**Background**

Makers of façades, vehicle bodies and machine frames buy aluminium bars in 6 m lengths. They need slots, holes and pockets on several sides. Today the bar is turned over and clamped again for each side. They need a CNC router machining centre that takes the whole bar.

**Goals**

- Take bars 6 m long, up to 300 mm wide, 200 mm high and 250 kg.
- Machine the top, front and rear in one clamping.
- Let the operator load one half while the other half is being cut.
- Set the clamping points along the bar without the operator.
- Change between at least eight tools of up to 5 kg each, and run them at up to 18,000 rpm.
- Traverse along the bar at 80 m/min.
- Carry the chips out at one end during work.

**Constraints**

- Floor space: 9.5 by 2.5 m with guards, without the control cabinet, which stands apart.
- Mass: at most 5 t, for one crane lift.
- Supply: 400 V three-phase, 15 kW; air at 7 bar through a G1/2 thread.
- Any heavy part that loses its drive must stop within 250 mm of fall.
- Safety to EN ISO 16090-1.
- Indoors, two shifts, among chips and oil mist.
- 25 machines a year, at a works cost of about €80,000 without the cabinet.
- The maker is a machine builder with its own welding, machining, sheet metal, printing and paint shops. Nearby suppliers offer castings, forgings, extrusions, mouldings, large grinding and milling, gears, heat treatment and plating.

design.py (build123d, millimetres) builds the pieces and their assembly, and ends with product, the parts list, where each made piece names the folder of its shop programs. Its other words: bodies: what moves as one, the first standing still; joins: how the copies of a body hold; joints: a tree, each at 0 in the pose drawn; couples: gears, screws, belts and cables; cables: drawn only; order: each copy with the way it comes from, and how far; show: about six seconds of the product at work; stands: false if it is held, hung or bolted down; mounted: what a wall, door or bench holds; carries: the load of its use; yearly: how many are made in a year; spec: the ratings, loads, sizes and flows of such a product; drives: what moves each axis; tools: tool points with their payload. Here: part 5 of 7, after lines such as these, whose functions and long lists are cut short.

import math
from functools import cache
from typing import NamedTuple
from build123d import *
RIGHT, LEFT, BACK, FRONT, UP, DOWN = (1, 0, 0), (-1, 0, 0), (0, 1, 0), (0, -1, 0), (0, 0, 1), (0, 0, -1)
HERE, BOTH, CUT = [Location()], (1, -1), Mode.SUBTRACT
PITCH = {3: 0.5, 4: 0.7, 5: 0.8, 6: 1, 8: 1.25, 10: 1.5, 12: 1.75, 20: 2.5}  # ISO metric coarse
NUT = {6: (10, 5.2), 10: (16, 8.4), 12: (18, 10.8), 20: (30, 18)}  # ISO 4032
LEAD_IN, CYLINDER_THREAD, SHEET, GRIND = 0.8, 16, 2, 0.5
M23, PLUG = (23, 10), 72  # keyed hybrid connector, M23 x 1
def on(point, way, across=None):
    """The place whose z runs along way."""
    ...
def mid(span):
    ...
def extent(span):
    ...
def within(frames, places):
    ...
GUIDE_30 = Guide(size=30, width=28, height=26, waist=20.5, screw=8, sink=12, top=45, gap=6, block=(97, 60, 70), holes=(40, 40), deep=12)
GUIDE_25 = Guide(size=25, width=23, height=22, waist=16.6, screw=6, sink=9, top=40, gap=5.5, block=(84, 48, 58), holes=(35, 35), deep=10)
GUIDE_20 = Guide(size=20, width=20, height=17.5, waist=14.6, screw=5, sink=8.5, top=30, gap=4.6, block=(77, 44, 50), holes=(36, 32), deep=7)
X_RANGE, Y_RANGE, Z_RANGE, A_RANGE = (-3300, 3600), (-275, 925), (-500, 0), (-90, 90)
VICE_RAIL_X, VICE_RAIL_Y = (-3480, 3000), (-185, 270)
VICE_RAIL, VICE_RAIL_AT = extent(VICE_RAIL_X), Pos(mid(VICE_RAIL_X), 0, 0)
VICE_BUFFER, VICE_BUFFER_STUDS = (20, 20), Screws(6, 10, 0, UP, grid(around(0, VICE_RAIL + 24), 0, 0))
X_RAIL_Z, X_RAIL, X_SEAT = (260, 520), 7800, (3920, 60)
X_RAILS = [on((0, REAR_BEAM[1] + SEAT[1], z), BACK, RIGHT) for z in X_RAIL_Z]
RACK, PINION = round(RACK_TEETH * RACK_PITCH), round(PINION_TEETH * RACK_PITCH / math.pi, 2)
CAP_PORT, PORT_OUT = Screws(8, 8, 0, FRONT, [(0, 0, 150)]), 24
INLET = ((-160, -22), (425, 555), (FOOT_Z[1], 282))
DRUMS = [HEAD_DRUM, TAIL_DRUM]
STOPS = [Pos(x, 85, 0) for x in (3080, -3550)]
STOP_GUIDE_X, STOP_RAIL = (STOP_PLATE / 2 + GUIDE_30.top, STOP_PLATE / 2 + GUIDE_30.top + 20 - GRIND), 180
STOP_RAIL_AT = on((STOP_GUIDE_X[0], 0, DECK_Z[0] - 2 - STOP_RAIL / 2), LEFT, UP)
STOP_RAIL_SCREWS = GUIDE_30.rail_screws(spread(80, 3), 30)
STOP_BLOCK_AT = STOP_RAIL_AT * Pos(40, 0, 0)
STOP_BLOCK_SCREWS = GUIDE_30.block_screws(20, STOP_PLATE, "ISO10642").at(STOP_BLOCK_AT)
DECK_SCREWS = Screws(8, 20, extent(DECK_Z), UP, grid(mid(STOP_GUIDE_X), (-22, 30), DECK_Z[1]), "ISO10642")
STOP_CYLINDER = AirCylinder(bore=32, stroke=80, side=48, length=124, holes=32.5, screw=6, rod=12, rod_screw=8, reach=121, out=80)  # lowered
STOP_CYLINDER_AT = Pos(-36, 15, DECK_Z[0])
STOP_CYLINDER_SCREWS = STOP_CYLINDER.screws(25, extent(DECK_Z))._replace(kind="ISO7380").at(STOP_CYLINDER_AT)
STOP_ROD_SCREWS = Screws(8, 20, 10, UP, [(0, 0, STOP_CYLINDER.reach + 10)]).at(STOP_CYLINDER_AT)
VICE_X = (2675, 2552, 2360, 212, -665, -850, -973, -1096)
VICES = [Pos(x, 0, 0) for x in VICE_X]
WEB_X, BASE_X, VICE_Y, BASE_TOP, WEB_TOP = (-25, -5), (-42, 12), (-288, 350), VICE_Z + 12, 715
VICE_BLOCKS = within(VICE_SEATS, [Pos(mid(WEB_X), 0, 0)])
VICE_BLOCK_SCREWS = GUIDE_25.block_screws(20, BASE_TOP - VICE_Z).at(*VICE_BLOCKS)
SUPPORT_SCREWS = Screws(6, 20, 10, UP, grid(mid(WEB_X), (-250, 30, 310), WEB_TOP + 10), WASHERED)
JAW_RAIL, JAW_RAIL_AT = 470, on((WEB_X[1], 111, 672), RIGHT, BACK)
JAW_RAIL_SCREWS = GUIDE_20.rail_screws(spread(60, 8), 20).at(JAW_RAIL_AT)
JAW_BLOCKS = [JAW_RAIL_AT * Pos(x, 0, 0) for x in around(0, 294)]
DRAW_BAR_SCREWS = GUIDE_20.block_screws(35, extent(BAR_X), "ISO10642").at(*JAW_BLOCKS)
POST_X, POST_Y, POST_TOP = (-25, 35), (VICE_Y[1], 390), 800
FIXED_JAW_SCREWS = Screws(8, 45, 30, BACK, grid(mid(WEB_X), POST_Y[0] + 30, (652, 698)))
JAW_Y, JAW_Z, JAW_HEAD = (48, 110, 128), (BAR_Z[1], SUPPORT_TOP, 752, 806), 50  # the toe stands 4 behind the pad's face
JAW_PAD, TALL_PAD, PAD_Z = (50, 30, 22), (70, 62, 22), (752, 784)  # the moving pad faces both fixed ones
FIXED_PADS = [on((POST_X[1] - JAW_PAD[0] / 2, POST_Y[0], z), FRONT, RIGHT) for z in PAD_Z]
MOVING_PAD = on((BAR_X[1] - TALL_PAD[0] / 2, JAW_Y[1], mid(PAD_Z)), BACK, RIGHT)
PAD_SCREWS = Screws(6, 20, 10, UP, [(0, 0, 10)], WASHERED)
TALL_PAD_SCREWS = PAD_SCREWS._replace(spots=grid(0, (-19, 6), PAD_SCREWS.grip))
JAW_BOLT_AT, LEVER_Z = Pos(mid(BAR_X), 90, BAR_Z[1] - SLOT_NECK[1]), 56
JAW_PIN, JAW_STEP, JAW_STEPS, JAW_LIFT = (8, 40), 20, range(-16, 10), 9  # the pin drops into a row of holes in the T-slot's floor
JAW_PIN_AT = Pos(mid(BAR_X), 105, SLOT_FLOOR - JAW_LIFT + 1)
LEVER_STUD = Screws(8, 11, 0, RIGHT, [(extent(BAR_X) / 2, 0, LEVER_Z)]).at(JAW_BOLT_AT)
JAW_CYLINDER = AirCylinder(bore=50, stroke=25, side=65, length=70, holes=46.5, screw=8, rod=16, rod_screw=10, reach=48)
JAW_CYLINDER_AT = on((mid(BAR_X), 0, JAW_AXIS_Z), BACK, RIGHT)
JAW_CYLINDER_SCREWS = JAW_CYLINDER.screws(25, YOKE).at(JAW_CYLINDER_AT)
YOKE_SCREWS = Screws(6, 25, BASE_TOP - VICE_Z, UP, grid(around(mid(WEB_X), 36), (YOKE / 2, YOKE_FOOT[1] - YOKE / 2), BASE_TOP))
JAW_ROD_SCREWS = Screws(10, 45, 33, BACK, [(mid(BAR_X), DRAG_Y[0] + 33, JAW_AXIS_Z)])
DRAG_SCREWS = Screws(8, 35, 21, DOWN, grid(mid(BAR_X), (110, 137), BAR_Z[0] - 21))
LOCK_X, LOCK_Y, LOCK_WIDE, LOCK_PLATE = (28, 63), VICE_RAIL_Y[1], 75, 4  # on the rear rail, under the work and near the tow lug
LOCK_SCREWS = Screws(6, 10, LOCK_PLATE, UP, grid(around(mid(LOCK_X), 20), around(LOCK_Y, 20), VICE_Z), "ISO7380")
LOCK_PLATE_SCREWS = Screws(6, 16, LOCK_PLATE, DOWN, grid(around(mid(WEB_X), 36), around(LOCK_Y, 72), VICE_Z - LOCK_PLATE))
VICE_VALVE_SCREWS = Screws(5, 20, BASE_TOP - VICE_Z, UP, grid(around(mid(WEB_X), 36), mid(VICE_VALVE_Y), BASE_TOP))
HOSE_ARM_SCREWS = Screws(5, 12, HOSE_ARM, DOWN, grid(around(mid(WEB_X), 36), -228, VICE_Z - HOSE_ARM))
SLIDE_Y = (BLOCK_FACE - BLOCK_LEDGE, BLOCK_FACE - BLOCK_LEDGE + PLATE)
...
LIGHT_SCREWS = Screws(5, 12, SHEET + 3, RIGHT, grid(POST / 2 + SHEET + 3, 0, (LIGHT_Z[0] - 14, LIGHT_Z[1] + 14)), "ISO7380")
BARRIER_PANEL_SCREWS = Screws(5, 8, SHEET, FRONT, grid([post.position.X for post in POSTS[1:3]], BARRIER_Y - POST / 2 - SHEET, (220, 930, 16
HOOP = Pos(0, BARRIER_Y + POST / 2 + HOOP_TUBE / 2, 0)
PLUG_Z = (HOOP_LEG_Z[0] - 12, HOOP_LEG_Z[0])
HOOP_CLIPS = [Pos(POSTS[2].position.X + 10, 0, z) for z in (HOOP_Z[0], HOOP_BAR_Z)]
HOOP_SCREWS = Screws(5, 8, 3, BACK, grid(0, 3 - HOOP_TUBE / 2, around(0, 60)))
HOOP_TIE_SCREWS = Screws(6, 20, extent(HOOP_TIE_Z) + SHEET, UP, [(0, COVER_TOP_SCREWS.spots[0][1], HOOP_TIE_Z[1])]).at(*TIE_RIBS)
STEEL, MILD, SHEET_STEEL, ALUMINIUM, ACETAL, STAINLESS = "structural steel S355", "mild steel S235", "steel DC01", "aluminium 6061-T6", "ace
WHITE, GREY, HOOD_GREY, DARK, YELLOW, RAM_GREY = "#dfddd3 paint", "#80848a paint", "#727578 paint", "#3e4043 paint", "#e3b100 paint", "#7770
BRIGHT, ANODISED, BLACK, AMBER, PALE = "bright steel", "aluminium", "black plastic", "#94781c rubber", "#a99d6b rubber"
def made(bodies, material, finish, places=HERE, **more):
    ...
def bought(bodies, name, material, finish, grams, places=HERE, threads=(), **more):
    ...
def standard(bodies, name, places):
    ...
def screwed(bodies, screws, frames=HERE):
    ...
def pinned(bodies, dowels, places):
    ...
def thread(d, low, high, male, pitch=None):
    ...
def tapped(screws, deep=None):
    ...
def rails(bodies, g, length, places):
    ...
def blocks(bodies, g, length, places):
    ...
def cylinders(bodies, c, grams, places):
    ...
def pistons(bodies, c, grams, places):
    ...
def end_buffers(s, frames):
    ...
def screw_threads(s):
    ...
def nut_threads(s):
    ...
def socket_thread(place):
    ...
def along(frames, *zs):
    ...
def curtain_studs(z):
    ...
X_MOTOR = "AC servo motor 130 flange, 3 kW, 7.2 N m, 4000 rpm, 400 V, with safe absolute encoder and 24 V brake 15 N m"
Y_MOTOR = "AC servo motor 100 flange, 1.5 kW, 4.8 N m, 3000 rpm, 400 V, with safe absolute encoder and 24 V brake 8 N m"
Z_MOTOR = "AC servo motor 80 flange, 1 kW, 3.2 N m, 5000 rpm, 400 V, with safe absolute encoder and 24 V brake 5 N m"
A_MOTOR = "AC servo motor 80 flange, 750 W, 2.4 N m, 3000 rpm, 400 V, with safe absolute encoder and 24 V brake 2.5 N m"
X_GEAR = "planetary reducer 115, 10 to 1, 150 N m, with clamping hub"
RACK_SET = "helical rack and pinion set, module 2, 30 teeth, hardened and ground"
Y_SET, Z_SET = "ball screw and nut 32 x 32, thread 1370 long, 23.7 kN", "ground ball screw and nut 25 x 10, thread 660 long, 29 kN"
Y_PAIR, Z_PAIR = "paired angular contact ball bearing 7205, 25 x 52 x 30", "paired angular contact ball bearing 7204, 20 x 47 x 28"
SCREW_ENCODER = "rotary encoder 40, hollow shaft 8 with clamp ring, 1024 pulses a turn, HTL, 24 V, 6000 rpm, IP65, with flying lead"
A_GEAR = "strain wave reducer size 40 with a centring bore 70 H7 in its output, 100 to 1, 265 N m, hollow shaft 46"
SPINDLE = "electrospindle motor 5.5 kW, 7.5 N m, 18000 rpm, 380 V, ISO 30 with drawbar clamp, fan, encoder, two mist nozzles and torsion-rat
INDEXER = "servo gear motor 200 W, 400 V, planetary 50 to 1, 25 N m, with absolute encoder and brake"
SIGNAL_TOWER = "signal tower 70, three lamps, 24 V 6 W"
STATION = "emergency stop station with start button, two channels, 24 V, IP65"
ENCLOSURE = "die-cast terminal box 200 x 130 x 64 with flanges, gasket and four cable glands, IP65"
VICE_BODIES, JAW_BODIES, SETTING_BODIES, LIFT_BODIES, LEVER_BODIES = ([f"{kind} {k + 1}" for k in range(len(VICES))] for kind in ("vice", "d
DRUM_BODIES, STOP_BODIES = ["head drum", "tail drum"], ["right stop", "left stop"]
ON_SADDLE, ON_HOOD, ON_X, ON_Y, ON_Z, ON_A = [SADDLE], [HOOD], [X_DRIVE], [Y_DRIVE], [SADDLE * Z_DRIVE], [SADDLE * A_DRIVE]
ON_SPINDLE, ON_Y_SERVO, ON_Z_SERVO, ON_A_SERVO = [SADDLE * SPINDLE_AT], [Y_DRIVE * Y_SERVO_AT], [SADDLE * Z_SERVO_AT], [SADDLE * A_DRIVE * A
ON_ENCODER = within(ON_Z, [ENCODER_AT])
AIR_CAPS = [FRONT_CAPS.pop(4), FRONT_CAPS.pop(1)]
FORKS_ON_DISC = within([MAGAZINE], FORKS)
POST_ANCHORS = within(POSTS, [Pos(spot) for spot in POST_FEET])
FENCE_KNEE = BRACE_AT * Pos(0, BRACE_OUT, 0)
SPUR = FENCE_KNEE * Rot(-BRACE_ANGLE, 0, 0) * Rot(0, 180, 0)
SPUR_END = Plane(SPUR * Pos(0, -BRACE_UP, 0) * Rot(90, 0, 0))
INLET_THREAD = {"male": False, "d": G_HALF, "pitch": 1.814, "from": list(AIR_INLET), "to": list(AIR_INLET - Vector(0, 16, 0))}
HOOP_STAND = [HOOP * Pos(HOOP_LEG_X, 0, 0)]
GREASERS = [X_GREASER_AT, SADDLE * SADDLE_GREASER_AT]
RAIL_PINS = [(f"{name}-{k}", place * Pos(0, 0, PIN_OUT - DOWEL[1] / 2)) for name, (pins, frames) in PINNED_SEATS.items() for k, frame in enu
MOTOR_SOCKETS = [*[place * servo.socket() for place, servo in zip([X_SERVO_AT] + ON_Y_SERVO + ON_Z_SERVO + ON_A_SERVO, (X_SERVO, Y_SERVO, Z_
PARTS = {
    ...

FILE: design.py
    "Stop cylinder screw": screwed("bed", STOP_CYLINDER_SCREWS, STOPS),
    "Stop rod screw": screwed(STOP_BODIES, STOP_ROD_SCREWS, STOPS),
    "Stop rail": rails("bed", GUIDE_30, STOP_RAIL, within(STOPS, [STOP_RAIL_AT])),
    "Stop rail screw": screwed("bed", STOP_RAIL_SCREWS, within(STOPS, [STOP_RAIL_AT])),
    "Stop block": blocks(STOP_BODIES, GUIDE_30, STOP_RAIL, within(STOPS, [STOP_BLOCK_AT])),
    "Stop screw": standard([*STOP_BODIES, "bed"], "ISO10642 M8x20", STOP_BLOCK_SCREWS.places(STOPS) + DECK_SCREWS.places(STOPS)),
    # Vices
    "Vice beam": made(VICE_BODIES, ALUMINIUM, ANODISED, VICES),
    "Vice block": blocks(VICE_BODIES, GUIDE_25, VICE_RAIL, within(VICES, VICE_BLOCKS)),
    "Vice block screw": screwed(VICE_BODIES, VICE_BLOCK_SCREWS, VICES),
    "Vice lock": bought(VICE_BODIES, "pneumatic rail clamp for size 25, closed by air, 1200 N", "steel", "grey steel", 360, VICES, tapped(LOCK_SCREWS, 8)),
    "Lock plate": made(VICE_BODIES, STEEL, "zinc steel", VICES),
    "Lock plate screw": screwed(VICE_BODIES, LOCK_PLATE_SCREWS, VICES),
    "Vice valve": bought(VICE_BODIES, "bus valve block, bistable 5/2 and 3/2 solenoid valves, 24 V 2 W, 7 bar", "aluminium", ANODISED, 220, VICES, tapped(VICE_VALVE_SCREWS)),
    "Vice valve screw": screwed(VICE_BODIES, VICE_VALVE_SCREWS, VICES),
    "Vice lock screw": screwed(VICE_BODIES, LOCK_SCREWS, VICES),
    "Hose arm": made(VICE_BODIES, SHEET_STEEL, DARK, VICES),
    "Hose arm screw": screwed(VICE_BODIES, HOSE_ARM_SCREWS, VICES),
    "Cylinder yoke": made(VICE_BODIES, ALUMINIUM, ANODISED, VICES),
    "Yoke screw": screwed(VICE_BODIES, YOKE_SCREWS, VICES),
    "Vice cylinder": cylinders(VICE_BODIES, JAW_CYLINDER, 520, within(VICES, [JAW_CYLINDER_AT])),
    "Vice piston": pistons(JAW_BODIES, JAW_CYLINDER, 200, within(VICES, [JAW_CYLINDER_AT])),
    "Vice cylinder screw": screwed(VICE_BODIES, JAW_CYLINDER_SCREWS, VICES),
    "Draw bar rail": rails(VICE_BODIES, GUIDE_20, JAW_RAIL, within(VICES, [JAW_RAIL_AT])),
    "Draw bar rail screw": screwed(VICE_BODIES, JAW_RAIL_SCREWS, VICES),
    "Draw bar block": blocks(JAW_BODIES, GUIDE_20, JAW_RAIL, within(VICES, JAW_BLOCKS)),
    "Draw bar": made(JAW_BODIES, "aluminium 6063-T6", ANODISED, VICES),
    "Draw bar screw": screwed(JAW_BODIES, DRAW_BAR_SCREWS, VICES),
    "Drag bracket": made(JAW_BODIES, ALUMINIUM, ANODISED, VICES),
    "Drag bracket screw": screwed(JAW_BODIES, DRAG_SCREWS, VICES),
    "Vice rod screw": screwed(JAW_BODIES, JAW_ROD_SCREWS, VICES),
    "Support strip": made(VICE_BODIES, ACETAL, BLACK, VICES),
    "Support screw": screwed(VICE_BODIES, SUPPORT_SCREWS, VICES),
    "Fixed jaw": made(VICE_BODIES, ALUMINIUM, ANODISED, VICES),
    "Fixed jaw screw": screwed(VICE_BODIES, FIXED_JAW_SCREWS, VICES),
    "Jaw pad": made(VICE_BODIES, ACETAL, "#4b4c52 plastic", within(VICES, FIXED_PADS)),
    "Pad screw": screwed(VICE_BODIES, PAD_SCREWS, within(VICES, FIXED_PADS)),
    "Moving jaw": made(LIFT_BODIES, ALUMINIUM, ANODISED, VICES),
    "Moving jaw pad": made(LIFT_BODIES, ACETAL, BLACK, within(VICES, [MOVING_PAD])),
    "Moving pad screw": screwed(LIFT_BODIES, TALL_PAD_SCREWS, within(VICES, [MOVING_PAD])),
    "Jaw pin": bought(LIFT_BODIES, "hardened locating pin 8 x 40 with cone nose", "bearing steel", "ground steel", 15, within(VICES, [JAW_PIN_AT])),
    "Jaw bolt": made(SETTING_BODIES, "alloy steel 42CrMo4", "blackened steel", within(VICES, [JAW_BOLT_AT])),
    "Clamping lever": bought(LEVER_BODIES, "clamping lever 108, M8 x 14 with cone point", "zinc", BLACK, 80, within(VICES, [on(LEVER_STUD.spots[0], RIGHT, FRONT) * Rot(0, 0, -15)]), thread(8, 3, 2 - LEVER_STUD.length, True)),
    # Gantry
    "X block": blocks("gantry", GUIDE_30, X_RAIL, within(X_RAILS, X_BLOCKS)),
    "X block screw": screwed("gantry", X_BLOCK_SCREWS, X_RAILS),
    "Slide plate": made("gantry", STEEL, GREY),
    "Pinion guard": made("gantry", "PA12", BLACK, ON_X),
    "Pinion guard screw": screwed("gantry", PINION_GUARD_SCREWS, ON_X),
    "X limit switch": bought("gantry", "inductive safety switch 40 x 30 x 12, two OSSD outputs, 24 V", "PBT", BLACK, 40, LIMITS),
    "Limit switch screw": screwed("gantry", LIMIT_SCREWS, LIMITS),
    "Limit gland": standard("gantry", "GLAND M12", LIMIT_GLAND.places(LIMITS)),
    "Grease pump": bought("gantry", "electric grease pump with 0.7 litre tank and level switch, 24 V 12 W", "aluminium", BLACK, 2000, [PUMP_AT]),
    "Pump screw": screwed("gantry", PUMP_SCREWS, [PUMP_AT]),
    "Grease distributor": bought(["gantry", "saddle"], "grease metering distributor, ten outlets", "aluminium", ANODISED, 70, GREASERS),
    "Distributor screw": screwed(["gantry", "saddle"], GREASER_SCREWS, GREASERS),
    "Column base": made("gantry", STEEL, GREY),
    "Column collar": made("gantry", STEEL, GREY),
    "Gantry column": made("gantry", STEEL, GREY),
    "Cable cleat": bought("gantry", "split strain relief cable clamp 90 x 14 with rubber liners", "PA6", BLACK, 70, CLEATS),
    "Cleat screw": screwed(len(CLEATS) * ["gantry"] + ["ram"], CLEAT_SCREWS)._replace(places=CLEAT_SCREWS.places(CLEATS) + LOOP_CLAMP_SCREWS.places([SADDLE * LOOP_CLAMP_AT])),
    "Bridge": made("gantry", STEEL, GREY),
    "Y chain trough": made("gantry", MILD, GREY),
    "Bridge cap": made("gantry", STEEL, GREY, [Pos(0, BRIDGE_Y[0] - BRIDGE_CAP, 0)]),
    "Rear bridge cap": made("gantry", STEEL, GREY, [Pos(0, BRIDGE_Y[1], 0)]),
    "Y drive pad": made("gantry", STEEL, GREY, ON_Y),
    "Y float pad": made("gantry", STEEL, GREY, ON_Y),
    "Y rail bar": made("gantry", STEEL, GREY, Y_RAILS),
    "Hood stay": made("gantry", STEEL, GREY, ON_HOOD),
    "Magazine arm": made("gantry", STEEL, GREY, [MAGAZINE]),
    "Magazine riser": made("gantry", STEEL, GREY, [MAGAZINE]),
    "X reducer": bought("gantry", X_GEAR, "steel", "blackened steel", 5600, ON_X, tapped(X_SERVO.screws(25).at(Pos(0, 0, -REDUCER)))),
    "X reducer output": bought("X pinion", X_GEAR, "steel", BRIGHT, 1600, ON_X, tapped(PINION_SCREWS)),
    "X reducer input": bought("X rotor", X_GEAR, "steel", BRIGHT, 500, ON_X, tapped(HUB_SCREWS, 18)),
    "Hub screw": screwed("X rotor", HUB_SCREWS, ON_X),
    "X reducer screw": screwed("gantry", REDUCER_SCREWS, ON_X),
    "X pinion": bought("X pinion", RACK_SET, "case-hardening steel 16MnCr5", "ground steel", 520, ON_X),
    "Pinion screw, thread lock": screwed("X pinion", PINION_SCREWS, ON_X),
    "X servo": bought("gantry", X_MOTOR, "aluminium", "black paint", 9900, [X_SERVO_AT], socket_thread(X_SERVO.socket())),
    "X rotor": bought("X rotor", X_MOTOR, "steel", BRIGHT, 2800, [X_SERVO_AT]),
    "X servo screw": screwed("gantry", X_SERVO.screws(25), [X_SERVO_AT]),
    "X chain": bought("gantry", "cable chain 130 x 75, radius 163, 52 links", "PA6-GF30", "#5c5c5e plastic", 13000, [X_CHAIN_AT]),
    "X chain screw": screwed("gantry", X_CHAIN_SCREWS, [X_CHAIN_AT]),
    "Magazine drive": bought("gantry", INDEXER, "aluminium", "black paint", 4200, [MAGAZINE], socket_thread(INDEXER_SOCKET)),
    "Magazine flange": bought("magazine", INDEXER, "steel", BRIGHT, 900, [MAGAZINE], tapped(DISC_SCREWS)),
    "Magazine drive screw": screwed("gantry", INDEXER_SCREWS, [MAGAZINE]),
    "Tool guard": made("gantry", SHEET_STEEL, DARK, [MAGAZINE]),
    "Tool guard screw": screwed("gantry", TOOL_GUARD_SCREWS, [MAGAZINE]),
    "Magazine lid": made("gantry", SHEET_STEEL, DARK, [MAGAZINE]),
    "Magazine shutter": made("magazine", SHEET_STEEL, DARK, [MAGAZINE * SHUTTER_AT]),
    "Magazine disc": made("magazine", ALUMINIUM, ANODISED, [MAGAZINE]),
    "Disc screw": screwed("magazine", DISC_SCREWS, [MAGAZINE]),
    "Tool fork": made("magazine", ACETAL, BLACK, FORKS_ON_DISC),
    "Fork screw": screwed("magazine", FORK_SCREWS, [*FORKS_ON_DISC, MAGAZINE * SHUTTER_AT * Pos(0, 0, SHEET - FORK)]),
    "Stored tool holder": bought("magazine", "tool holder ISO 30 ER25 with pull stud and 10 mm end mill", "steel", BRIGHT, 750, along(FORKS_ON_DISC[1:], FORK / 2 - GROOVE_Z - 0.05)),
    "Tow block": made("gantry", ALUMINIUM, ANODISED),
    "Tow block screw": screwed("gantry", TOW_BLOCK_SCREWS),
    "Tow cylinder": cylinders("gantry", TOW_CYLINDER, 260, [TOW_AT]),
    "Tow piston": pistons("tow pin", TOW_CYLINDER, 70, [TOW_AT]),
    "Tow cylinder screw": screwed("gantry", TOW_CYLINDER_SCREWS),
    "Tow pin": made("tow pin", "alloy steel 42CrMo4", "blackened steel", along([TOW_AT], TOW_CYLINDER.reach), threads=thread(8, -10, -2.5, True)),
    "Tow guard": made("gantry", SHEET_STEEL, RAM_GREY),
    "Tow guard screw": screwed("gantry", TOW_GUARD_SCREWS),
    "Vice finder": bought("gantry", "inductive sensor 30 x 24 x 12 for all metals, range 6, PNP, 24 V", "PBT", BLACK, 30),
    "Finder screw": screwed("gantry", FINDER_SCREWS),
    "Sensor box": bought("gantry", "sensor splitter box 50 x 36 x 20, three inputs, 24 V, IP67", "PBT", "#e0a820 plastic", 60, HERE, tapped(SENSOR_BOX_SCREWS)),
    "Sensor box screw": screwed(["gantry", "ram"], SENSOR_BOX_SCREWS)._replace(places=SENSOR_BOX_SCREWS.places() + ENCODER_SCREWS.places(ON_ENCODER)),  # two of them hold the Z encoder
    "Terminal box": bought("gantry", ENCLOSURE, "aluminium", GREY, 680, [TERMINAL_AT], tapped(LID_SCREWS) + tapped(BOARD_SCREWS.at(Pos(0, 0, BOARD_Z)))),
    "Terminal lid": bought("gantry", ENCLOSURE, "aluminium", GREY, 275, [TERMINAL_AT]),
    "Terminal box screw": screwed("gantry", TERMINAL_SCREWS, [TERMINAL_AT]),
    "Lid screw": screwed("gantry", LID_SCREWS, [TERMINAL_AT]),
    "Distribution board": made("gantry", "FR4", "green plastic", along([TERMINAL_AT], BOARD_Z)),
    "Board screw": screwed("gantry", BOARD_SCREWS, along([TERMINAL_AT], BOARD_Z)),
    "Valve terminal": bought("gantry", "valve terminal, five 5/2 solenoid valves with spring return, 24 V 2 W each, 7 bar", "aluminium", ANODISED, 1000, [VALVES_AT]),
    "Valve screw": screwed("gantry", VALVE_SCREWS, [VALVES_AT]),
    # Y axis
    "Y rail": rails("gantry", GUIDE_25, Y_RAIL, Y_RAILS),
    "Y rail screw": screwed("gantry", Y_RAIL_SCREWS, Y_RAILS),
    "Y block": blocks("saddle", GUIDE_25, Y_RAIL, within(ON_SADDLE, Y_BLOCKS)),
    "Y block screw": screwed("saddle", SADDLE_SCREWS, within(ON_SADDLE, Y_BLOCKS)),
    "Y ball screw": bought("Y screw", Y_SET, "bearing steel", BRIGHT, 8100, ON_Y, screw_threads(Y_SCREW)),
    "Y ball nut": bought("saddle", Y_SET, "bearing steel", "grey steel", 1210, along(ON_Y, Y_SCREW.nut_at), nut_threads(Y_SCREW)),
    "Y nut housing": made("saddle", ALUMINIUM, ANODISED, along(ON_Y, Y_SCREW.nut_at)),
    "Y nut screw": screwed("saddle", Y_SCREW.flange_screws(), ON_Y),
    "Y nut housing screw": screwed("saddle", Y_SCREW.saddle_screws(), ON_Y),
    "Y fixed housing": made("gantry", ALUMINIUM, ANODISED, ON_Y),
    "Y fixed housing screw": screwed("gantry", Y_SCREW.fixed_screws(), ON_Y),
    "Y thrust bearing outer": bought("gantry", Y_PAIR, "bearing steel", "ground steel", 180, along(ON_Y, -Y_SCREW.pair)),
    "Y thrust bearing inner": bought("Y screw", Y_PAIR, "bearing steel", "ground steel", 90, along(ON_Y, -Y_SCREW.pair)),
    "Y lock nut": bought("Y screw", "bearing lock nut KMK 5 with locking screw, M25 x 1.5", "steel", "blackened steel", 30, along(ON_Y, -Y_SCREW.pair - Y_SCREW.lock_nut[1]), thread(25, 0, 7, False, 1.5)),

    "Y bearing cover": made("gantry", STEEL, "zinc steel", ON_Y),
    "Y cover screw": screwed("gantry", Y_SCREW.cover_screws(BEARING_COVER), ON_Y),
    "Y float housing": made("gantry", ALUMINIUM, ANODISED, along(ON_Y, Y_SCREW.thread)),
    "Y float housing screw": screwed("gantry", Y_SCREW.float_screws(), ON_Y),
    "Y float bearing outer": standard("gantry", "BEARING 6205", along(ON_Y, Y_SCREW.thread)),
    "Y float bearing inner": standard("Y screw", "BEARING 6205", along(ON_Y, Y_SCREW.thread)),
    "Y circlip": bought("Y screw", "external circlip DIN 471 25 x 1.2", "spring steel", "blackened steel", 2, along(ON_Y, Y_SCREW.thread + Y_SCREW.single), flexible=True),
    "Y coupling": bought("Y screw", "bellows coupling 55 with clamp hubs, bores 19 and 20, 30 N m", "aluminium", ANODISED, 300, ON_Y),
    "Y motor bracket": made("gantry", ALUMINIUM, ANODISED, ON_Y),
    "Y bracket screw": screwed("gantry", Y_MOUNT_SCREWS, ON_Y),
    "Y drive dowel": pinned("gantry", Y_MOUNT_DOWELS, Y_HOUSING_DOWELS.places(ON_Y) + Y_MOUNT_DOWELS.places(ON_Y)),
    "Y servo": bought("gantry", Y_MOTOR, "aluminium", "black paint", 4700, ON_Y_SERVO, socket_thread(Y_SERVO.socket())),
    "Y rotor": bought("Y screw", Y_MOTOR, "steel", BRIGHT, 1400, ON_Y_SERVO),
    "Y servo screw": screwed("gantry", Y_SERVO.screws(25), ON_Y_SERVO),
    "Y chain": bought("gantry", "cable chain 100 x 36, radius 100, 22 links", "PA6-GF30", "#4a4846 plastic", 1430, [Y_CHAIN_AT]),
    "Y chain screw": screwed("gantry", Y_CHAIN_SCREWS, [Y_CHAIN_AT]),
    "Saddle": made("saddle", ALUMINIUM, ANODISED, ON_SADDLE),
    "Cable box": made("saddle", SHEET_STEEL, GREY, ON_SADDLE),
    "Cable box screw": screwed("saddle", CABLE_BOX_SCREWS, ON_SADDLE),
    "Y chain anchor": made("saddle", SHEET_STEEL, "zinc steel", [SADDLE * Y_ANCHOR_AT]),
    "Z chain anchor": made("saddle", SHEET_STEEL, DARK, ON_SADDLE),
    "Tank shelf": made("saddle", STEEL, GREY, ON_SADDLE),
    "Tank shelf screw": screwed("saddle", TANK_SHELF_SCREWS, ON_SADDLE),
    "Mist tank": bought("saddle", "mist lubricator with 1 litre oil tank, 7 bar", "aluminium", RAM_GREY, 1500, [SADDLE * TANK_AT], tapped(TANK_SCREWS)),
    "Tank screw": screwed("saddle", TANK_SCREWS, [SADDLE * TANK_AT]),
    "Y buffer": end_buffers(Y_SCREW, ON_Y),
    # Z axis
    "Ram": made("ram", STEEL, RAM_GREY, ON_SADDLE),
    "Ram face": made("ram", STEEL, RAM_GREY, ON_SADDLE),
    "Z rail bar": made("ram", STEEL, RAM_GREY, within(ON_SADDLE, Z_RAILS)),
    "Head pad": made("ram", STEEL, RAM_GREY, ON_A),
    "Z rail": rails("ram", GUIDE_25, Z_RAIL, within(ON_SADDLE, Z_RAILS)),
    "Z rail screw": screwed("ram", Z_RAIL_SCREWS, within(ON_SADDLE, Z_RAILS)),
    "Z block": blocks("saddle", GUIDE_25, Z_RAIL, within(ON_SADDLE, Z_BLOCKS)),
    "Z block screw": screwed("saddle", SADDLE_SCREWS, within(ON_SADDLE, Z_BLOCKS + Z_BRAKES)),
    "Z rail brake": bought("saddle", "rail brake for size 25, closed by springs and opened by air, 1500 N", "steel", "grey steel", 1000, within(ON_SADDLE, Z_BRAKES), tapped(GUIDE_25.block_screws(0, 0), GUIDE_25.deep)),
    "Z ball screw": bought("Z screw", Z_SET, "bearing steel", BRIGHT, 2300, ON_Z, screw_threads(Z_SCREW)),
    "Z ball nut": bought("saddle", Z_SET, "bearing steel", "grey steel", 600, along(ON_Z, Z_SCREW.nut_at), nut_threads(Z_SCREW)),
    "Z nut housing": made("saddle", ALUMINIUM, ANODISED, along(ON_Z, Z_SCREW.nut_at)),
    "Z nut screw": screwed("saddle", Z_SCREW.flange_screws(), ON_Z),
    "Z nut housing screw": screwed("saddle", Z_SCREW.saddle_screws(), ON_Z),
    "Z buffer": end_buffers(Z_SCREW, ON_Z),
    "Z fixed housing": made("ram", ALUMINIUM, "#4f4a42 anodised aluminium", ON_Z),
    "Z fixed housing screw": screwed("ram", Z_SCREW.fixed_screws(), ON_Z),
    "Z thrust bearing outer": bought("ram", Z_PAIR, "bearing steel", "ground steel", 150, along(ON_Z, -Z_SCREW.pair)),
    "Z thrust bearing inner": bought("Z screw", Z_PAIR, "bearing steel", "ground steel", 70, along(ON_Z, -Z_SCREW.pair)),
    "Z lock nut": bought("Z screw", "bearing lock nut KMK 4 with locking screw, M20 x 1", "steel", "blackened steel", 20, along(ON_Z, -Z_SCREW.pair - Z_SCREW.lock_nut[1]), thread(20, 0, 6, False, 1)),
    "Z key": bought("Z screw", "parallel key DIN 6885 A 5 x 5 x 20", "steel C45", BRIGHT, 4, within(ON_Z, [Z_KEY_AT])),
    "Z float housing": made("ram", ALUMINIUM, ANODISED, along(ON_Z, Z_SCREW.thread)),
    "Z float housing screw": screwed("ram", Z_SCREW.float_screws(), ON_Z),
    "Z float bearing outer": standard("ram", "BEARING 6204", along(ON_Z, Z_SCREW.thread)),
    "Z float bearing inner": standard("Z screw", "BEARING 6204", along(ON_Z, Z_SCREW.thread)),
    "Z circlip": bought("Z screw", "external circlip DIN 471 20 x 1.2", "spring steel", "blackened steel", 2, along(ON_Z, Z_SCREW.thread + Z_SCREW.single), flexible=True),
    "Z encoder": bought("ram", SCREW_ENCODER, "aluminium", ANODISED, 110, ON_ENCODER),
    "Z encoder shaft": bought("Z screw", SCREW_ENCODER, "steel", BRIGHT, 30, ON_ENCODER),
    "Ram foot cover": made("ram", SHEET_STEEL, RAM_GREY, ON_SADDLE),
    "Ram foot screw": screwed("ram", RAM_FOOT_SCREWS, ON_SADDLE),
    "Ram top": made("ram", STEEL, DARK, ON_SADDLE),
    "Ram top screw": screwed("ram", RAM_TOP_SCREWS, ON_SADDLE),
    "Z cover screw": screwed("ram", Z_SCREW.cover_screws(RAM_TOP), ON_Z),
    "Z servo": bought("ram", Z_MOTOR, "aluminium", "black paint", 3200, ON_Z_SERVO, socket_thread(Z_SERVO.socket())),
    "Z rotor": bought("Z rotor", Z_MOTOR, "steel", BRIGHT, 1000, ON_Z_SERVO),
    "Z servo screw": screwed("ram", Z_SERVO.screws(16), ON_Z_SERVO),
    "Z motor plate": made("ram", STEEL, "zinc steel", ON_Z_SERVO),
    "Motor plate screw": screwed("ram", MOTOR_PLATE_SCREWS, ON_Z_SERVO),
    "Z pulley": bought("Z screw", "timing pulley HTD 5M, 30 teeth, 15 mm belt, bore 16, keyway", "steel", "blackened steel", 270, [SADDLE * Z_PULLEYS[0]], tapped(Z_GRUBS, 10)),
    "Z motor pulley": bought("Z rotor", "timing pulley HTD 5M, 24 teeth, 15 mm belt, bore 16, keyway", "steel", "blackened steel", 170, [SADDLE * Z_PULLEYS[1]], tapped(Z_GRUBS, 10)),
    "Z set screw": screwed(["Z screw", "Z rotor"], Z_GRUBS, within(ON_SADDLE, Z_PULLEYS)),
    "Z belt": bought("ram", "timing belt HTD 5M, 5 mm pitch, 15 wide, endless, 335 long, 67 teeth", "rubber", "black rubber", 18, [SADDLE * Z_PULLEYS[1]], flexible=True),
    "Belt cover": made("ram", "PA12", "#44545a plastic", [SADDLE * BELT_COVER_AT]),
    "Belt cover screw": screwed("ram", BELT_COVER_SCREWS, [SADDLE * BELT_COVER_AT]),
    "Z chain": bought("ram", "closed cable chain 105 x 45, radius 147, 24 links", "PA6-GF30", "#2a2a2e plastic", 1900, [SADDLE * Z_CHAIN_AT]),
    "Z chain screw": screwed("ram", Z_CHAIN_SCREWS, [SADDLE * Z_CHAIN_AT]),
    "Cable entry": bought("ram", "connector plate with a split cable gland, an M23 coupler and three push-in bulkhead unions", "aluminium", ANODISED, 330, [SADDLE * ENTRY_AT], socket_thread(ENTRY_PORTS[1])),
    "Entry screw": screwed("ram", ENTRY_SCREWS, [SADDLE * ENTRY_AT]),
    "Loop clamp": bought("ram", "split strain relief cable clamp, bore 22, with rubber liner", "aluminium", ANODISED, 55, [SADDLE * LOOP_CLAMP_AT], tapped(LOOP_CLAMP_SCREWS, LOOP_CLAMP[2] / 2)),
    "Motor plug": bought(["gantry", "gantry", "ram", "ram", "ram", "gantry"], "keyed hybrid plug M23, 630 V 30 A", "zinc", "zinc steel", 110, MOTOR_SOCKETS, thread(M23[0], 0, M23[1], False, 1)),
    "Cable trunk": made("ram", "aluminium 6063-T6", ANODISED, ON_SADDLE),
    "Trunk screw, thread lock": screwed("ram", TRUNK_SCREWS, ON_SADDLE),
    "Junction box": bought("ram", "sensor junction box 80 x 66 x 44, 24 V, IP65", "PC", "#cfcab4 plastic", 150, ON_SADDLE, tapped(JUNCTION_SCREWS)),
    "Junction box screw": screwed("ram", JUNCTION_SCREWS, ON_SADDLE),
    # Tilting head
    "Head plate": made("ram", ALUMINIUM, ANODISED, ON_A),
    "Head plate screw": screwed("ram", HEAD_PLATE_SCREWS, ON_A),
    "Head dowel": pinned(["ram", "head"], HEAD_DOWELS, HEAD_DOWELS.places(ON_A) + SPINDLE_DOWELS.places(ON_SPINDLE)),
    "A reducer": bought("ram", A_GEAR, "alloy steel", "grey steel", 5240, ON_A),
    "A reducer output": bought("head", A_GEAR, "bearing steel", BRIGHT, 1540, ON_A, tapped(CRADLE_SCREWS)),
    "A reducer input": bought("A input", A_GEAR, "alloy steel", BRIGHT, 660, ON_A, tapped(A_PULLEY_SCREWS, 6.5)),
    "A reducer screw": screwed("ram", WAVE_SCREWS, ON_A),
    "A reducer pulley": bought("A input", "timing pulley HTD 5M, 48 teeth, 15 mm belt, bore 46, six holes", "aluminium", ANODISED, 150, along(ON_A, A_PULLEY_Z)),
    "A pulley screw": screwed("A input", A_PULLEY_SCREWS, ON_A),
    "A servo": bought("ram", A_MOTOR, "aluminium", "black paint", 2800, ON_A_SERVO, socket_thread(A_SERVO.socket())),
    "A rotor": bought("A rotor", A_MOTOR, "steel", BRIGHT, 850, ON_A_SERVO),
    "A servo screw": screwed("ram", A_SERVO.screws(30), ON_A_SERVO),
    "A servo nut": bought("ram", "serrated flange nut M6, DIN 6923", "steel", "zinc steel", 3, within(A_SERVO.screws(0).places(ON_A_SERVO), [A_NUT_AT]), thread(6, 0, 6, False)),
    "A motor pulley": bought("A rotor", "timing pulley HTD 5M, 24 teeth, 15 mm belt, bore 16, keyway", "aluminium", ANODISED, 60, within(ON_A, [A_PINION_AT]), tapped(A_GRUBS, 10)),
    "A set screw": screwed("A rotor", A_GRUBS, within(ON_A, [A_PINION_AT])),
    "A belt": bought("ram", "timing belt HTD 5M, 5 mm pitch, 15 wide, endless, 780 long, 156 teeth", "rubber", "black rubber", 40, along(ON_A, A_PULLEY_Z), flexible=True),
    "Tilt stop post": bought("ram", "grooved pin ISO 8745 16 x 45", "steel", BRIGHT, 70, within(ON_A, [Pos(x, y, -HEAD_PLATE) for x, y, _ in A_STOPS])),
    "A buffer": bought("ram", "rubber buffer bush 24 x 20 for a 16 pin", "rubber", "black rubber", 6, within(ON_A, [Pos(spot) for spot in A_STOPS])),
    "Spindle cradle": made("head", ALUMINIUM, ANODISED, ON_A),
    "Cradle screw": screwed("head", CRADLE_SCREWS, ON_A),
    "Tilt stop pin": bought("head", "grooved pin ISO 8745 12 x 36", "steel", BRIGHT, 32, within(ON_A, [Pos(A_STOP_CIRCLE / 2, 0, WAVE_OUT - 19)])),
    "Cable sleeve": made("head", ACETAL, "white plastic", ON_A),
    "Spindle motor": bought("head", SPINDLE, "aluminium", "black paint", 14500, ON_SPINDLE),
    "Spindle shaft": bought("spindle", SPINDLE, "steel", BRIGHT, 5500, ON_SPINDLE),
    "Spindle screw": screwed("head", SPINDLE_SCREWS, ON_SPINDLE),
    "Tool holder": bought("spindle", "tool holder ISO 30 ER25 with pull stud and 10 mm router cutter", "steel", BRIGHT, 750, along(ON_SPINDLE, -NOSE)),
    # Hood
    "Hood panel": made("gantry", SHEET_STEEL, WHITE, ON_HOOD),
    "Front hood cap": made("gantry", SHEET_STEEL, HOOD_GREY, ON_HOOD),
    "Rear hood cap": made("gantry", SHEET_STEEL, HOOD_GREY, ON_HOOD),
    "Front hood corner": made("gantry", SHEET_STEEL, HOOD_GREY, ON_HOOD),
    "Rear hood corner": made("gantry", SHEET_STEEL, HOOD_GREY, ON_HOOD),
    "Hood end panel": made("gantry", SHEET_STEEL, WHITE, ON_HOOD),
    "Screen post": made("gantry", STEEL, WHITE, within(ON_HOOD, [Pos(0, side * PANEL_HALF, 0) for side in (-1, 1)])),
    "Hood arm": made("gantry", STEEL, WHITE, within(ON_HOOD, HOOD_ARMS)),
    "Hood rail": made("gantry", STEEL, WHITE, ON_HOOD),
    "Hood arm screw": screwed("gantry", HOOD_ARM_SCREWS, within(ON_HOOD, HOOD_ARMS)),
    "Screen": made("gantry", "PC", "clear", ON_HOOD),
    "Hood panel screw": screwed("gantry", PANEL_SCREWS, ON_HOOD),
    "Seam nut": standard("gantry", "ISO4032 M6", along(SEAM_SCREWS[-1].places(ON_HOOD) + SEAM_SCREWS[1].places(ON_HOOD), -2 * SHEET - NUT[6][1])),
    "Hood corner screw": screwed("gantry", WING_SCREWS)._replace(places=WING_SCREWS.places(ON_HOOD) + END_PANEL_SCREWS.places(ON_HOOD)),  # half of them hold the end panel
    "Screen screw": screwed("gantry", SCREEN_SCREWS, ON_HOOD),
    "Strip curtain": made("gantry", "rubber NBR", AMBER, [HOOD * Pos(x, 0, 0) for x in CURTAIN_X[::-1]]),
    "Front cap curtain": made("gantry", "rubber NBR", PALE, [HOOD * Pos(CURTAIN_X[1], 0, 0)]),
    "Rear cap curtain": made("gantry", "rubber NBR", PALE, [HOOD * Pos(CURTAIN_X[1], 0, 0)]),
    "Front end curtain": made("gantry", "rubber NBR", PALE, [HOOD * Pos(CURTAIN_X[0], 0, 0)]),
    "Rear end curtain": made("gantry", "rubber NBR", PALE, [HOOD * Pos(CURTAIN_X[0], 0, 0)]),
    "Side curtain": made("gantry", "rubber NBR", PALE, within(ON_HOOD, SIDE_WALLS)),
    "Corner curtain": made("gantry", "rubber NBR", PALE, within(ON_HOOD, WING_WALLS)),
    "Long curtain bar": made("gantry", SHEET_STEEL, "zinc steel", within(ON_HOOD, LONG_BARS)),
    "Short curtain bar": made("gantry", SHEET_STEEL, "zinc steel", within(ON_HOOD, CAP_BARS + WING_BARS)),
    "Curtain stud": standard("gantry", f"STUD M{STUD[0]}x{STUD[1]}", curtain_studs(-SHEET)),
    "Curtain nut": standard("gantry", "ISO4032 M6", curtain_studs(CURTAIN + SHEET)),
    # Poles, boxes and air
    "Pole plate": made("bed", STEEL, WHITE, POLE_PLATES),
    "Pole outrigger": made("bed", STEEL, WHITE, POLE_PLATES[1:]),
    "Lamp pole": made("bed", STEEL, "#eceef0 paint", POLES),
    "Pole flange": made("bed", STEEL, "#eceef0 paint", POLES),
    "Pole screw": screwed("bed", POLE_SCREWS, POLE_PLATES),
    "Cable tie": bought("bed", "cable tie 4.8 x 200", "PA6", BLACK, 1, along(POLES[:1], *POLE_TIES), flexible=True),
    "Tower foot": bought("bed", SIGNAL_TOWER, "PA6", BLACK, 60, POLES),
    "Tower screw": screwed("bed", TOWER_SCREWS, POLES),
    "Tower base": bought("bed", SIGNAL_TOWER, "PA6", "#9c9784 plastic", 130, POLES),
    "Green lamp": bought("bed", SIGNAL_TOWER, "PC", "#3f6b55 plastic", 80, along(POLES, LAMP_Z)),
    "Amber lamp": bought("bed", SIGNAL_TOWER, "PC", "#e8761e plastic", 80, along(POLES, LAMP_Z + LAMP)),
    "Red lamp": bought("bed", SIGNAL_TOWER, "PC", "#8e2428 plastic", 80, along(POLES, LAMP_Z + 2 * LAMP)),
    "Tower cap": bought("bed", SIGNAL_TOWER, "PA6", BLACK, 20, along(POLES, LAMP_Z + 3 * LAMP)),
    "Stop box arm": made("bed", MILD, YELLOW, STOP_BOXES),
    "Stop box arm screw": screwed("bed", STOP_ARM_SCREWS, STOP_BOXES),
    "Emergency stop box": bought("bed", STATION, "PC", "#e9e6dc plastic", 380, STOP_BOXES, tapped(STOP_BOX_SCREWS) + tapped(STOP_LID_SCREWS)),
    "Stop lid screw": screwed("bed", STOP_LID_SCREWS, STOP_BOXES),
    "Emergency stop button": bought("bed", STATION, "PA6", "#d22f2f plastic", 40, within(STOP_BOXES, [BUTTON_AT])),
    "Start button": bought("bed", STATION, "PA6", BLACK, 15, within(STOP_BOXES, [BUTTON_AT * Pos(0, 55, 0)])),
    "Stop box screw": screwed("bed", STOP_BOX_SCREWS, STOP_BOXES),
    "Socket bracket": made("bed", SHEET_STEEL, GREY),
    "Socket bracket screw": screwed("bed", SOCKET_BRACKET_SCREWS),
    "Interlocked socket": bought("bed", "interlocked switch socket IEC 60309, 400 V 16 A, with fuses", "PC", "#e9e6dc plastic", 900, [SOCKET_AT], tapped(SOCKET_SCREWS)),
    "Socket screw": screwed("bed", SOCKET_SCREWS, [SOCKET_AT]),
    "Power plug": bought("bed", "plug IEC 60309, 400 V 16 A, 3P + E", "PA6", "#7c2630 plastic", 170, [SOCKET_AT * OUTLET]),
    "Air cabinet": bought("bed", "air service cabinet G1/2: filter, regulator 7 bar, pressure switch, 24 V valves for the stops, and for each half a two-channel safety valve with a 0.8 bar stage", "steel", WHITE, 11000, HERE, tapped(AIR_CABINET_SCREWS) + [INLET_THREAD]),
    "Air cabinet screw": screwed("bed", AIR_CABINET_SCREWS),
    "Air coupling": bought("bed", "quick air coupling with side inlet and M8 stud", "brass", "blackened steel", 90, CAP_PORT.places(AIR_CAPS), thread(CAP_PORT.d, 0, -CAP_PORT.length, True)),
    "Blow gun": bought("bed", "blow gun with hook, G1/4", "aluminium", ANODISED, 160, GUNS),
    # Light barriers
    "Post plate": made("bed", STEEL, "#4a4541 paint", POSTS),
    "Barrier post": made("bed", STEEL, YELLOW, POSTS[:2] + POSTS[3:]),
    "Hoop post": made("bed", STEEL, YELLOW, POSTS[2:3]),
    "Post cap": made("bed", SHEET_STEEL, YELLOW, along(POSTS, POST_TOP_Z)),
    "Post anchor": bought("bed", "floor anchor stud M12 with levelling nut", "steel", "zinc steel", 52, POST_ANCHORS, thread(12, BASE_Z[0], BASE_Z[1] + 14, True)),
    "Anchor nut": standard("bed", "ISO4032 M12", along(POST_ANCHORS, BASE_Z[1])),
    "Barrier guard": made("bed", SHEET_STEEL, YELLOW, POSTS),
    "Light curtain": bought("bed", "safety light curtain, type 4, 1050 high, 24 V, sender or receiver", "aluminium", "black paint", 1500, POSTS),
    "Light curtain screw": screwed("bed", LIGHT_SCREWS, POSTS),
    "Left hoop half": made("bed", STAINLESS, "stainless steel", [HOOP]),
    "Right hoop half": made("bed", STAINLESS, "stainless steel", [HOOP]),
    "Hoop bar": made("bed", STAINLESS, "stainless steel", [HOOP]),
    "Hoop stand": made("bed", STEEL, YELLOW, HOOP_STAND),
    "Stand plug": made("bed", STEEL, YELLOW, HOOP_STAND),
    "Hoop foot": bought("bed", "levelling foot 70, M12 x 75", "steel", "blackened steel", 300, HOOP_STAND, thread(12, 20, 75, True)),
    "Hoop lock nut": standard("bed", "ISO4032 M12", along(HOOP_STAND, PLUG_Z[0] - NUT[12][1])),
    "Hoop clip": bought("bed", "two-hole pipe clip 35", STAINLESS, "stainless steel", 60, within([HOOP], HOOP_CLIPS)),
    "Hoop screw": screwed("bed", HOOP_SCREWS)._replace(places=HOOP_SCREWS.places(within([HOOP], HOOP_CLIPS)) + BARRIER_PANEL_SCREWS.places()),  # the last six hold the barrier panel
    "Barrier panel": made("bed", SHEET_STEEL, YELLOW),
    "Hoop tie": made("bed", STEEL, GREY),
    "Hoop tie screw": screwed("bed", HOOP_TIE_SCREWS),
    "Fence bar": made("bed", STAINLESS, "stainless steel", [FENCE_KNEE]),
    "Fence spur": made("bed", STAINLESS, "stainless steel", [SPUR]),
    "Spur plug": bought("bed", "rubber tube end plug 26", "rubber", "black rubber", 4, [SPUR_END.location]),
}


def every(*names):
    return [f"{name}-{k + 1}" for name in names for k in range(len(PARTS[name].places))]


def share(name, k, count):
    copies = every(name)
    return copies[k * len(copies) // count:(k + 1) * len(copies) // count]


def one(name, *numbers):
    return [f"{name}-{k}" for k in numbers]


BODIES = {}
for part, item in PARTS.items():
    owners = [item.bodies] if isinstance(item.bodies, str) else item.bodies
    for index, owner in enumerate(owners):
        BODIES.setdefault(owner, []).extend(share(part, index, len(owners)))


# Joins

def join(how, many, few):
    """Shares the first copies out among the second."""
    many, few = (every(side) if isinstance(side, str) else side for side in (many, few))
    return [[copy, few[k * len(few) // len(many)], how] for k, copy in enumerate(many)]


def welded_to_beam(beam, name, keep=slice(None)):
    return [[copy, f"{beam}-{1 if place.position.X >= 0 else 2}", "weld"] for copy, place in list(zip(every(name), PARTS[name].places))[keep]]


STUD_WALLS = every("Hood panel", "Hood panel", "Hood end panel", "Hood end panel", "Front hood cap", "Rear hood cap", *3 * ["Front hood corner"], *3 * ["Rear hood corner"])
MAG_WELDS = [("Foot pad", "Box foot"), (every("Foot cap")[4:], "Box foot"), (every("Foot cap")[:4], one("Box foot", 1, 3, 4, 6)), ("Air cap", one("Box foot", 5, 2)),
             (["Front beam-1"], ["Front beam-2"]), (["Rear beam-1"], ["Rear beam-2"]), ("X rail seat", every("Rear beam", "Rear beam")), ("Return skid", "Box foot"), ("Chip skirt", every("Front beam", "Rear beam")),
             ("Vice rail seat", ["Front beam-1", "Rear beam-1"]), ("Left vice rail seat", ["Front beam-2", "Rear beam-2"]),
             ("Rack seat", "Rear beam"), ("End plate", "End shield"), ("Cover end", ["Front cover-1", "Right cover-1"]), ("Drum disc", "Drum shell"), ("Drum disc", every("Head shaft", "Tail shaft")),
             ("Stop lug", "End stop"), (every("Column base", "Column collar"), "Gantry column"), (every("Column base", "Column collar"), "Slide plate"), (every("Gantry column", "Bridge cap", "Rear bridge cap", "Y rail bar", "Y drive pad", "Y float pad", "Hood stay"), "Bridge"),
             (every("Bridge", "Bridge cap"), "Y chain trough"), ("Magazine arm", "Gantry column"), ("Magazine riser", "Magazine arm"), ("Head pad", "Ram"),
             (every("Hood arm", "Screen post"), "Hood rail"), (every("Ram", "Z rail bar"), "Ram face"), ("Pole flange", "Lamp pole"), ("Pole plate", ["Lamp pole-1", "Pole outrigger-1"]), ("Pole outrigger", ["Lamp pole-2"]),
             (one("Post plate", 1, 2, 4, 3), every("Barrier post", "Hoop post")), (one("Post cap", 1, 2, 4, 3), every("Barrier post", "Hoop post")), (every("Stand plug", "Hoop tie"), "Hoop stand")]
# Stainless tube: filler 308L, or 309L where it meets plain steel
TIG_WELDS = [(every("Hoop bar", "Hoop stand", "Right hoop half"), "Left hoop half"), (every("Hoop bar", "Hoop stand"), "Right hoop half"), (["Fence spur-1", "Barrier post-2"], "Fence bar")]
JOINS = [
    *[pair for many, few in MAG_WELDS + TIG_WELDS for pair in join("weld", many, few)],
    *[pair for name in ("Box foot", "Slider bed", "Bed tie", "End shield", "Cover rib") for pair in welded_to_beam("Front beam", name)],
    *[pair for name in ("Box foot", "Slider bed", "Bed tie", "End plate", "Buffer lug", "Limit flag", "Zone cam", "Stop guide") for pair in welded_to_beam("Rear beam", name)],
    *join("press", "Curtain stud", STUD_WALLS),  # clinched flush
    *join("press", "Rail dowel", [copy for copy, _ in RAIL_PINS]),
    *join("glue", "Jaw pin", "Moving jaw"),  # retaining compound
    *join("press", "Tilt stop pin", "Spindle cradle"), *join("press", "Tilt stop post", "Head plate"),  # the pins grip by their grooves, which are left off
    *join("press", "A buffer", "Tilt stop post"), *join("press", "Spur plug", "Fence spur"),
    *join("clamp", every("Y rotor", "Y ball screw"), "Y coupling"), *join("clamp", "X rotor", "X reducer input"), *join("clamp", "Hoop clip", every("Left hoop half", "Hoop bar")),
    *join("clamp", "Z ball screw", "Z encoder shaft"),
    *join("tie", "Cable tie", ["Lamp pole-1"]),
    *join("clamp", "Tool holder", "Spindle shaft"),  # the drawbar's springs pull it into the taper and air lets it go
    *join("snap", "Stored tool holder", every("Tool fork")[1:]),
    *join("press", "Power plug", "Interlocked socket"),  # plugged in and held by the switch's interlock
    ["Blow gun-2", "Stop box arm-2", "rests"],
]


# Joints and drives

def joint(name, kind, parent, child, place, axis, span=None):
    return {"name": name, "type": kind, "on": parent, "moves": child, "at": list(place.position), "axis": list(axis), **({"range": list(span)} if span else {})}

def drive(name, fixed, moving, rated, peak, speed, brake=False, k=1):
    return {"joint": name, "by": [f"{fixed}-{k}", f"{moving}-{k}"], "rated": rated, "peak": peak, "speed": speed, "brake": brake}


def air_drive(name, kind, c, speed, k):
    force = round(AIR * math.pi * c.bore ** 2 / 4 * 0.9)
    return drive(name, f"{kind} cylinder", f"{kind} piston", force, force, speed, k=k + 1)


def unit(follows, driver, ratio, follower, leader):
    return {"follows": follows, "drive": driver, "ratio": ratio, "between": [follower, leader], "unit": True}


AIR = 0.7  # N/mm2
VICE_ENDS = (mid(WEB_X) - GUIDE_25.block[0] / 2, LOCK_X[1])
VICE_PACK = extent(VICE_ENDS)  # the pitch at which two vices touch
VICE_REACH = VICE_BUFFER_STUDS.spots[1][0] - VICE_BUFFER[0] / 2
VICE_LIMITS = [mid(VICE_RAIL_X) + VICE_REACH - VICE_ENDS[0], *VICE_X, mid(VICE_RAIL_X) - VICE_REACH - VICE_ENDS[1]]
LEVER_OPEN = 720
JAW_RANGE = (JAW_STEPS[0] * JAW_STEP, POST_Y[0] - JAW_PAD[2] - TALL_PAD[2] - JAW_Y[1])
JOINTS = [
    joint("X", "slide", "bed", "gantry", X_RAILS[1], RIGHT, X_RANGE),
    joint("Y", "slide", "gantry", "saddle", SADDLE * Y_BLOCKS[0], BACK, Y_RANGE),
    # The low end of Z serves the tilted head and the tool change. Not every mix of Y, Z and A is free:
    # the controller keeps the tool off the bed, the vices and the hood
    {**joint("Z", "slide", "saddle", "ram", SADDLE * Z_BLOCKS[0], UP, Z_RANGE), "after": {"Y": -SADDLE_Y}},
    joint("A", "hinge", "ram", "head", ON_A[0], RIGHT, A_RANGE),
    joint("spindle", "hinge", "head", "spindle", ON_SPINDLE[0], DOWN),
    joint("X pinion", "hinge", "gantry", "X pinion", X_DRIVE, FRONT),
    joint("X rotor", "hinge", "gantry", "X rotor", X_SERVO_AT, FRONT),
    joint("Y screw", "hinge", "gantry", "Y screw", Y_DRIVE, FRONT),
    joint("Z screw", "hinge", "ram", "Z screw", ON_Z[0], UP),
    joint("Z rotor", "hinge", "ram", "Z rotor", ON_Z_SERVO[0], UP),
    joint("A input", "hinge", "ram", "A input", ON_A[0], RIGHT),
    joint("A rotor", "hinge", "ram", "A rotor", ON_A_SERVO[0], RIGHT),
    joint("magazine", "hinge", "gantry", "magazine", MAGAZINE * Pos(0, 0, DISC_Z[0]), UP),
    joint("tow pin", "slide", "gantry", "tow pin", TOW_AT, DOWN, (0, TOW_CYLINDER.stroke)),
    *[joint(name, "hinge", "bed", name, place, BACK) for name, place in zip(DRUM_BODIES, DRUMS)],
    *[joint(name, "slide", "bed", name, place * STOP_CYLINDER_AT, UP, (-STOP_CYLINDER.stroke, 0)) for name, place in zip(STOP_BODIES, STOPS)],
    # A vice is towed by the gantry's pin and held by its rail clamp, which is drawn open; its range ends at its neighbours as they stand
    *[joint(name, "slide", "bed", name, place * VICE_BLOCKS[0], RIGHT, (VICE_LIMITS[k + 2] + VICE_PACK - VICE_X[k], VICE_LIMITS[k] - VICE_PACK - VICE_X[k]))
      for k, (name, place) in enumerate(zip(VICE_BODIES, VICES))],
    *[joint(name, "slide", vice, name, place * JAW_BLOCKS[0], BACK, (0, JAW_CYLINDER.stroke)) for name, vice, place in zip(JAW_BODIES, VICE_BODIES, VICES)],
]
# A jaw is set by hand: slacken the lever, lift the pin out of its hole, slide, let the pin drop, tighten.
for number, (carrier, setting, lift, clamp, vice_at) in enumerate(zip(JAW_BODIES, SETTING_BODIES, LIFT_BODIES, LEVER_BODIES, VICES), 1):
    JOINTS += [
        {**joint(setting, "slide", carrier, setting, vice_at * JAW_BOLT_AT, BACK, JAW_RANGE), "after": {clamp: LEVER_OPEN, lift: JAW_LIFT}, "comes_out": True,
         "holds_by": [f"Jaw pin-{number}", f"Draw bar-{number}"]},
        {**joint(lift, "slide", setting, lift, vice_at * JAW_BOLT_AT, UP, (0, LEVER_Z)), "after": {clamp: LEVER_OPEN}, "comes_out": True, "holds_by": "hand"},
        {**joint(clamp, "screw", lift, clamp, LEVER_STUD.places([vice_at])[0], RIGHT, (0, 9 * 360)), "pitch": PITCH[LEVER_STUD.d], "comes_out": True},
    ]
COUPLES = [
    # Rack and pinion are bought as a matched set and mounted apart
    unit("X pinion", "X", 360 / (math.pi * PINION), "X pinion-1", "X rack-4"),
    unit("X rotor", "X pinion", X_RATIO, "X reducer input-1", "X reducer output-1"),
    unit("Y screw", "Y", 360 / Y_SCREW.lead, "Y ball screw-1", "Y ball nut-1"),
    unit("Z screw", "Z", 360 / Z_SCREW.lead, "Z ball screw-1", "Z ball nut-1"),
    {"follows": "Z rotor", "drive": "Z screw", "between": ["Z motor pulley-1", "Z pulley-1"], "belt": "Z belt-1"},
    unit("A input", "A", -A_RATIO, "A reducer input-1", "A reducer output-1"),
    {"follows": "A rotor", "drive": "A input", "between": ["A motor pulley-1", "A reducer pulley-1"], "belt": "A belt-1"},
    {"follows": "tail drum", "drive": "head drum", "between": ["Drum shell-2", "Drum shell-1"], "belt": "Chip belt-1"},
]
DRIVES = [
    drive("X", "X servo", "X rotor", 2150, 6400, 1333, brake=True),
    drive("Y", "Y servo", "Y rotor", 840, 2500, 1000, brake=True),
    drive("Z", "Z servo", "Z rotor", 2180, 6500, 667, brake=True),
    drive("A", "A servo", "A rotor", 265, 568, 85, brake=True),
    drive("spindle", "Spindle motor", "Spindle shaft", 7.5, 9, 108000),
    drive("magazine", "Magazine drive", "Magazine flange", 25, 60, 180, brake=True),
    drive("head drum", "Conveyor gear motor", "Conveyor worm wheel", 34, 50, 100),
    air_drive("tow pin", "Tow", TOW_CYLINDER, 200, 0),
    *[air_drive(name, "Stop", STOP_CYLINDER, 200, k) for k, name in enumerate(STOP_BODIES)],
    *[air_drive(name, "Vice", JAW_CYLINDER, 100, k) for k, name in enumerate(JAW_BODIES)],
]


# Cables and hoses

def via(body, *stations):
    return [[body, [round(v, 1) for v in point], [round(v, 2) for v in way]] for point, way in stations]


def laid(body, radius, *corners):
    """Straight runs whose corners are bent to a radius."""
    points = [Vector(corner) for corner in corners]
    ways = [(b - a).normalized() for a, b in zip(points, points[1:])]
    bends = [end for point, before, after in zip(points[1:], ways, ways[1:]) for end in ((point - before * radius, before), (point + after * radius, after))]
    return via(body, (points[0], ways[0]), *bends, (points[-1], ways[-1]))


def cable(d, finish, *runs):
    stations = [station for run in runs for station in run]
    return {"d": d, "finish": finish, "through": [station for station, last in zip(stations, [None] + stations) if station != last]}


def tail(k):
    """Where the cable enters a motor's plug."""
    return (MOTOR_SOCKETS[k] * Pos(0, 0, PLUG)).position


def through_chain(body, c, place, lane, tier=0):
    """From the end of the second run round the bow to the end of the first."""
    r = c.radius + tier
    stations = [((-c.runs[1], -r), RIGHT), ((0, -r), RIGHT), ((r, 0), BACK), ((0, r), LEFT), ((-c.runs[0], r), LEFT)]
    frames = [Plane(place * on((*point, lane), way)) for point, way in stations]
    return via(body, *[(frame.origin, frame.z_dir) for frame in frames])


def lanes(sizes, gap):
    """Where cables of these sizes lie side by side, about their middle."""
    return [sum(sizes[:k]) + k * gap + d / 2 - (sum(sizes) + gap * (len(sizes) - 1)) / 2 for k, d in enumerate(sizes)]


def to_gantry(k, tier=0):
    lane, low = X_LANES[k], X_CHAIN_AT.position.Z - X_CHAIN.radius - tier + 10
    return via("bed", ((INLET_X[1], mid(INLET[1]) + lane, low), RIGHT), ((-330, X_CHAIN_Y + lane, low), RIGHT)) + through_chain("gantry", X_CHAIN, X_CHAIN_AT, -lane, tier)


def up_column(k):
    start = to_gantry(k)
    x, y, z = start[-1][1]
    return start + laid("gantry", 38, (x, y, z), (CABLE_X, y, z), (CABLE_X, y, 990))


def to_x_servo():
    start, end = to_gantry(9), tail(0)
    x, y, z = start[-1][1]
    return start + laid("gantry", 36, (x, y, z), (195, y, z), (195, end.Y, z), (end.X, end.Y, z), end)


def to_magazine():
    start, end = to_gantry(8), tail(5)
    x, y, z = start[-1][1]
    return start + laid("gantry", 30, (x, y, z), (175, y, z), (175, 755, z), (175, 755, end.Z), (175, end.Y, end.Z), end)


def to_switch(k):
    start, out, gap = to_gantry(k, -20), 200 - 10 * k, COLUMN_Y[0] - 14
    (x, y, z), level = start[-1][1], LIMIT_Z[1 - k]
    return start + laid("gantry", 15, (x, y, z), (out, y, z), (out, y, level), (out, gap, level), (LIMIT_X, gap, level), (LIMIT_X, SLIDE_Y[0], level))


def from_valve(k):
    """Out of the valve terminal and up through the rear cleat."""
    x, y, z = VALVE_FACE + Vector(VALVE_X[k], 8 * k - 28, 0)
    return laid("gantry", 24, (x, y, z), (x, y, z - 50), (CABLE_X, y, z - 50), (CABLE_X, y, z))
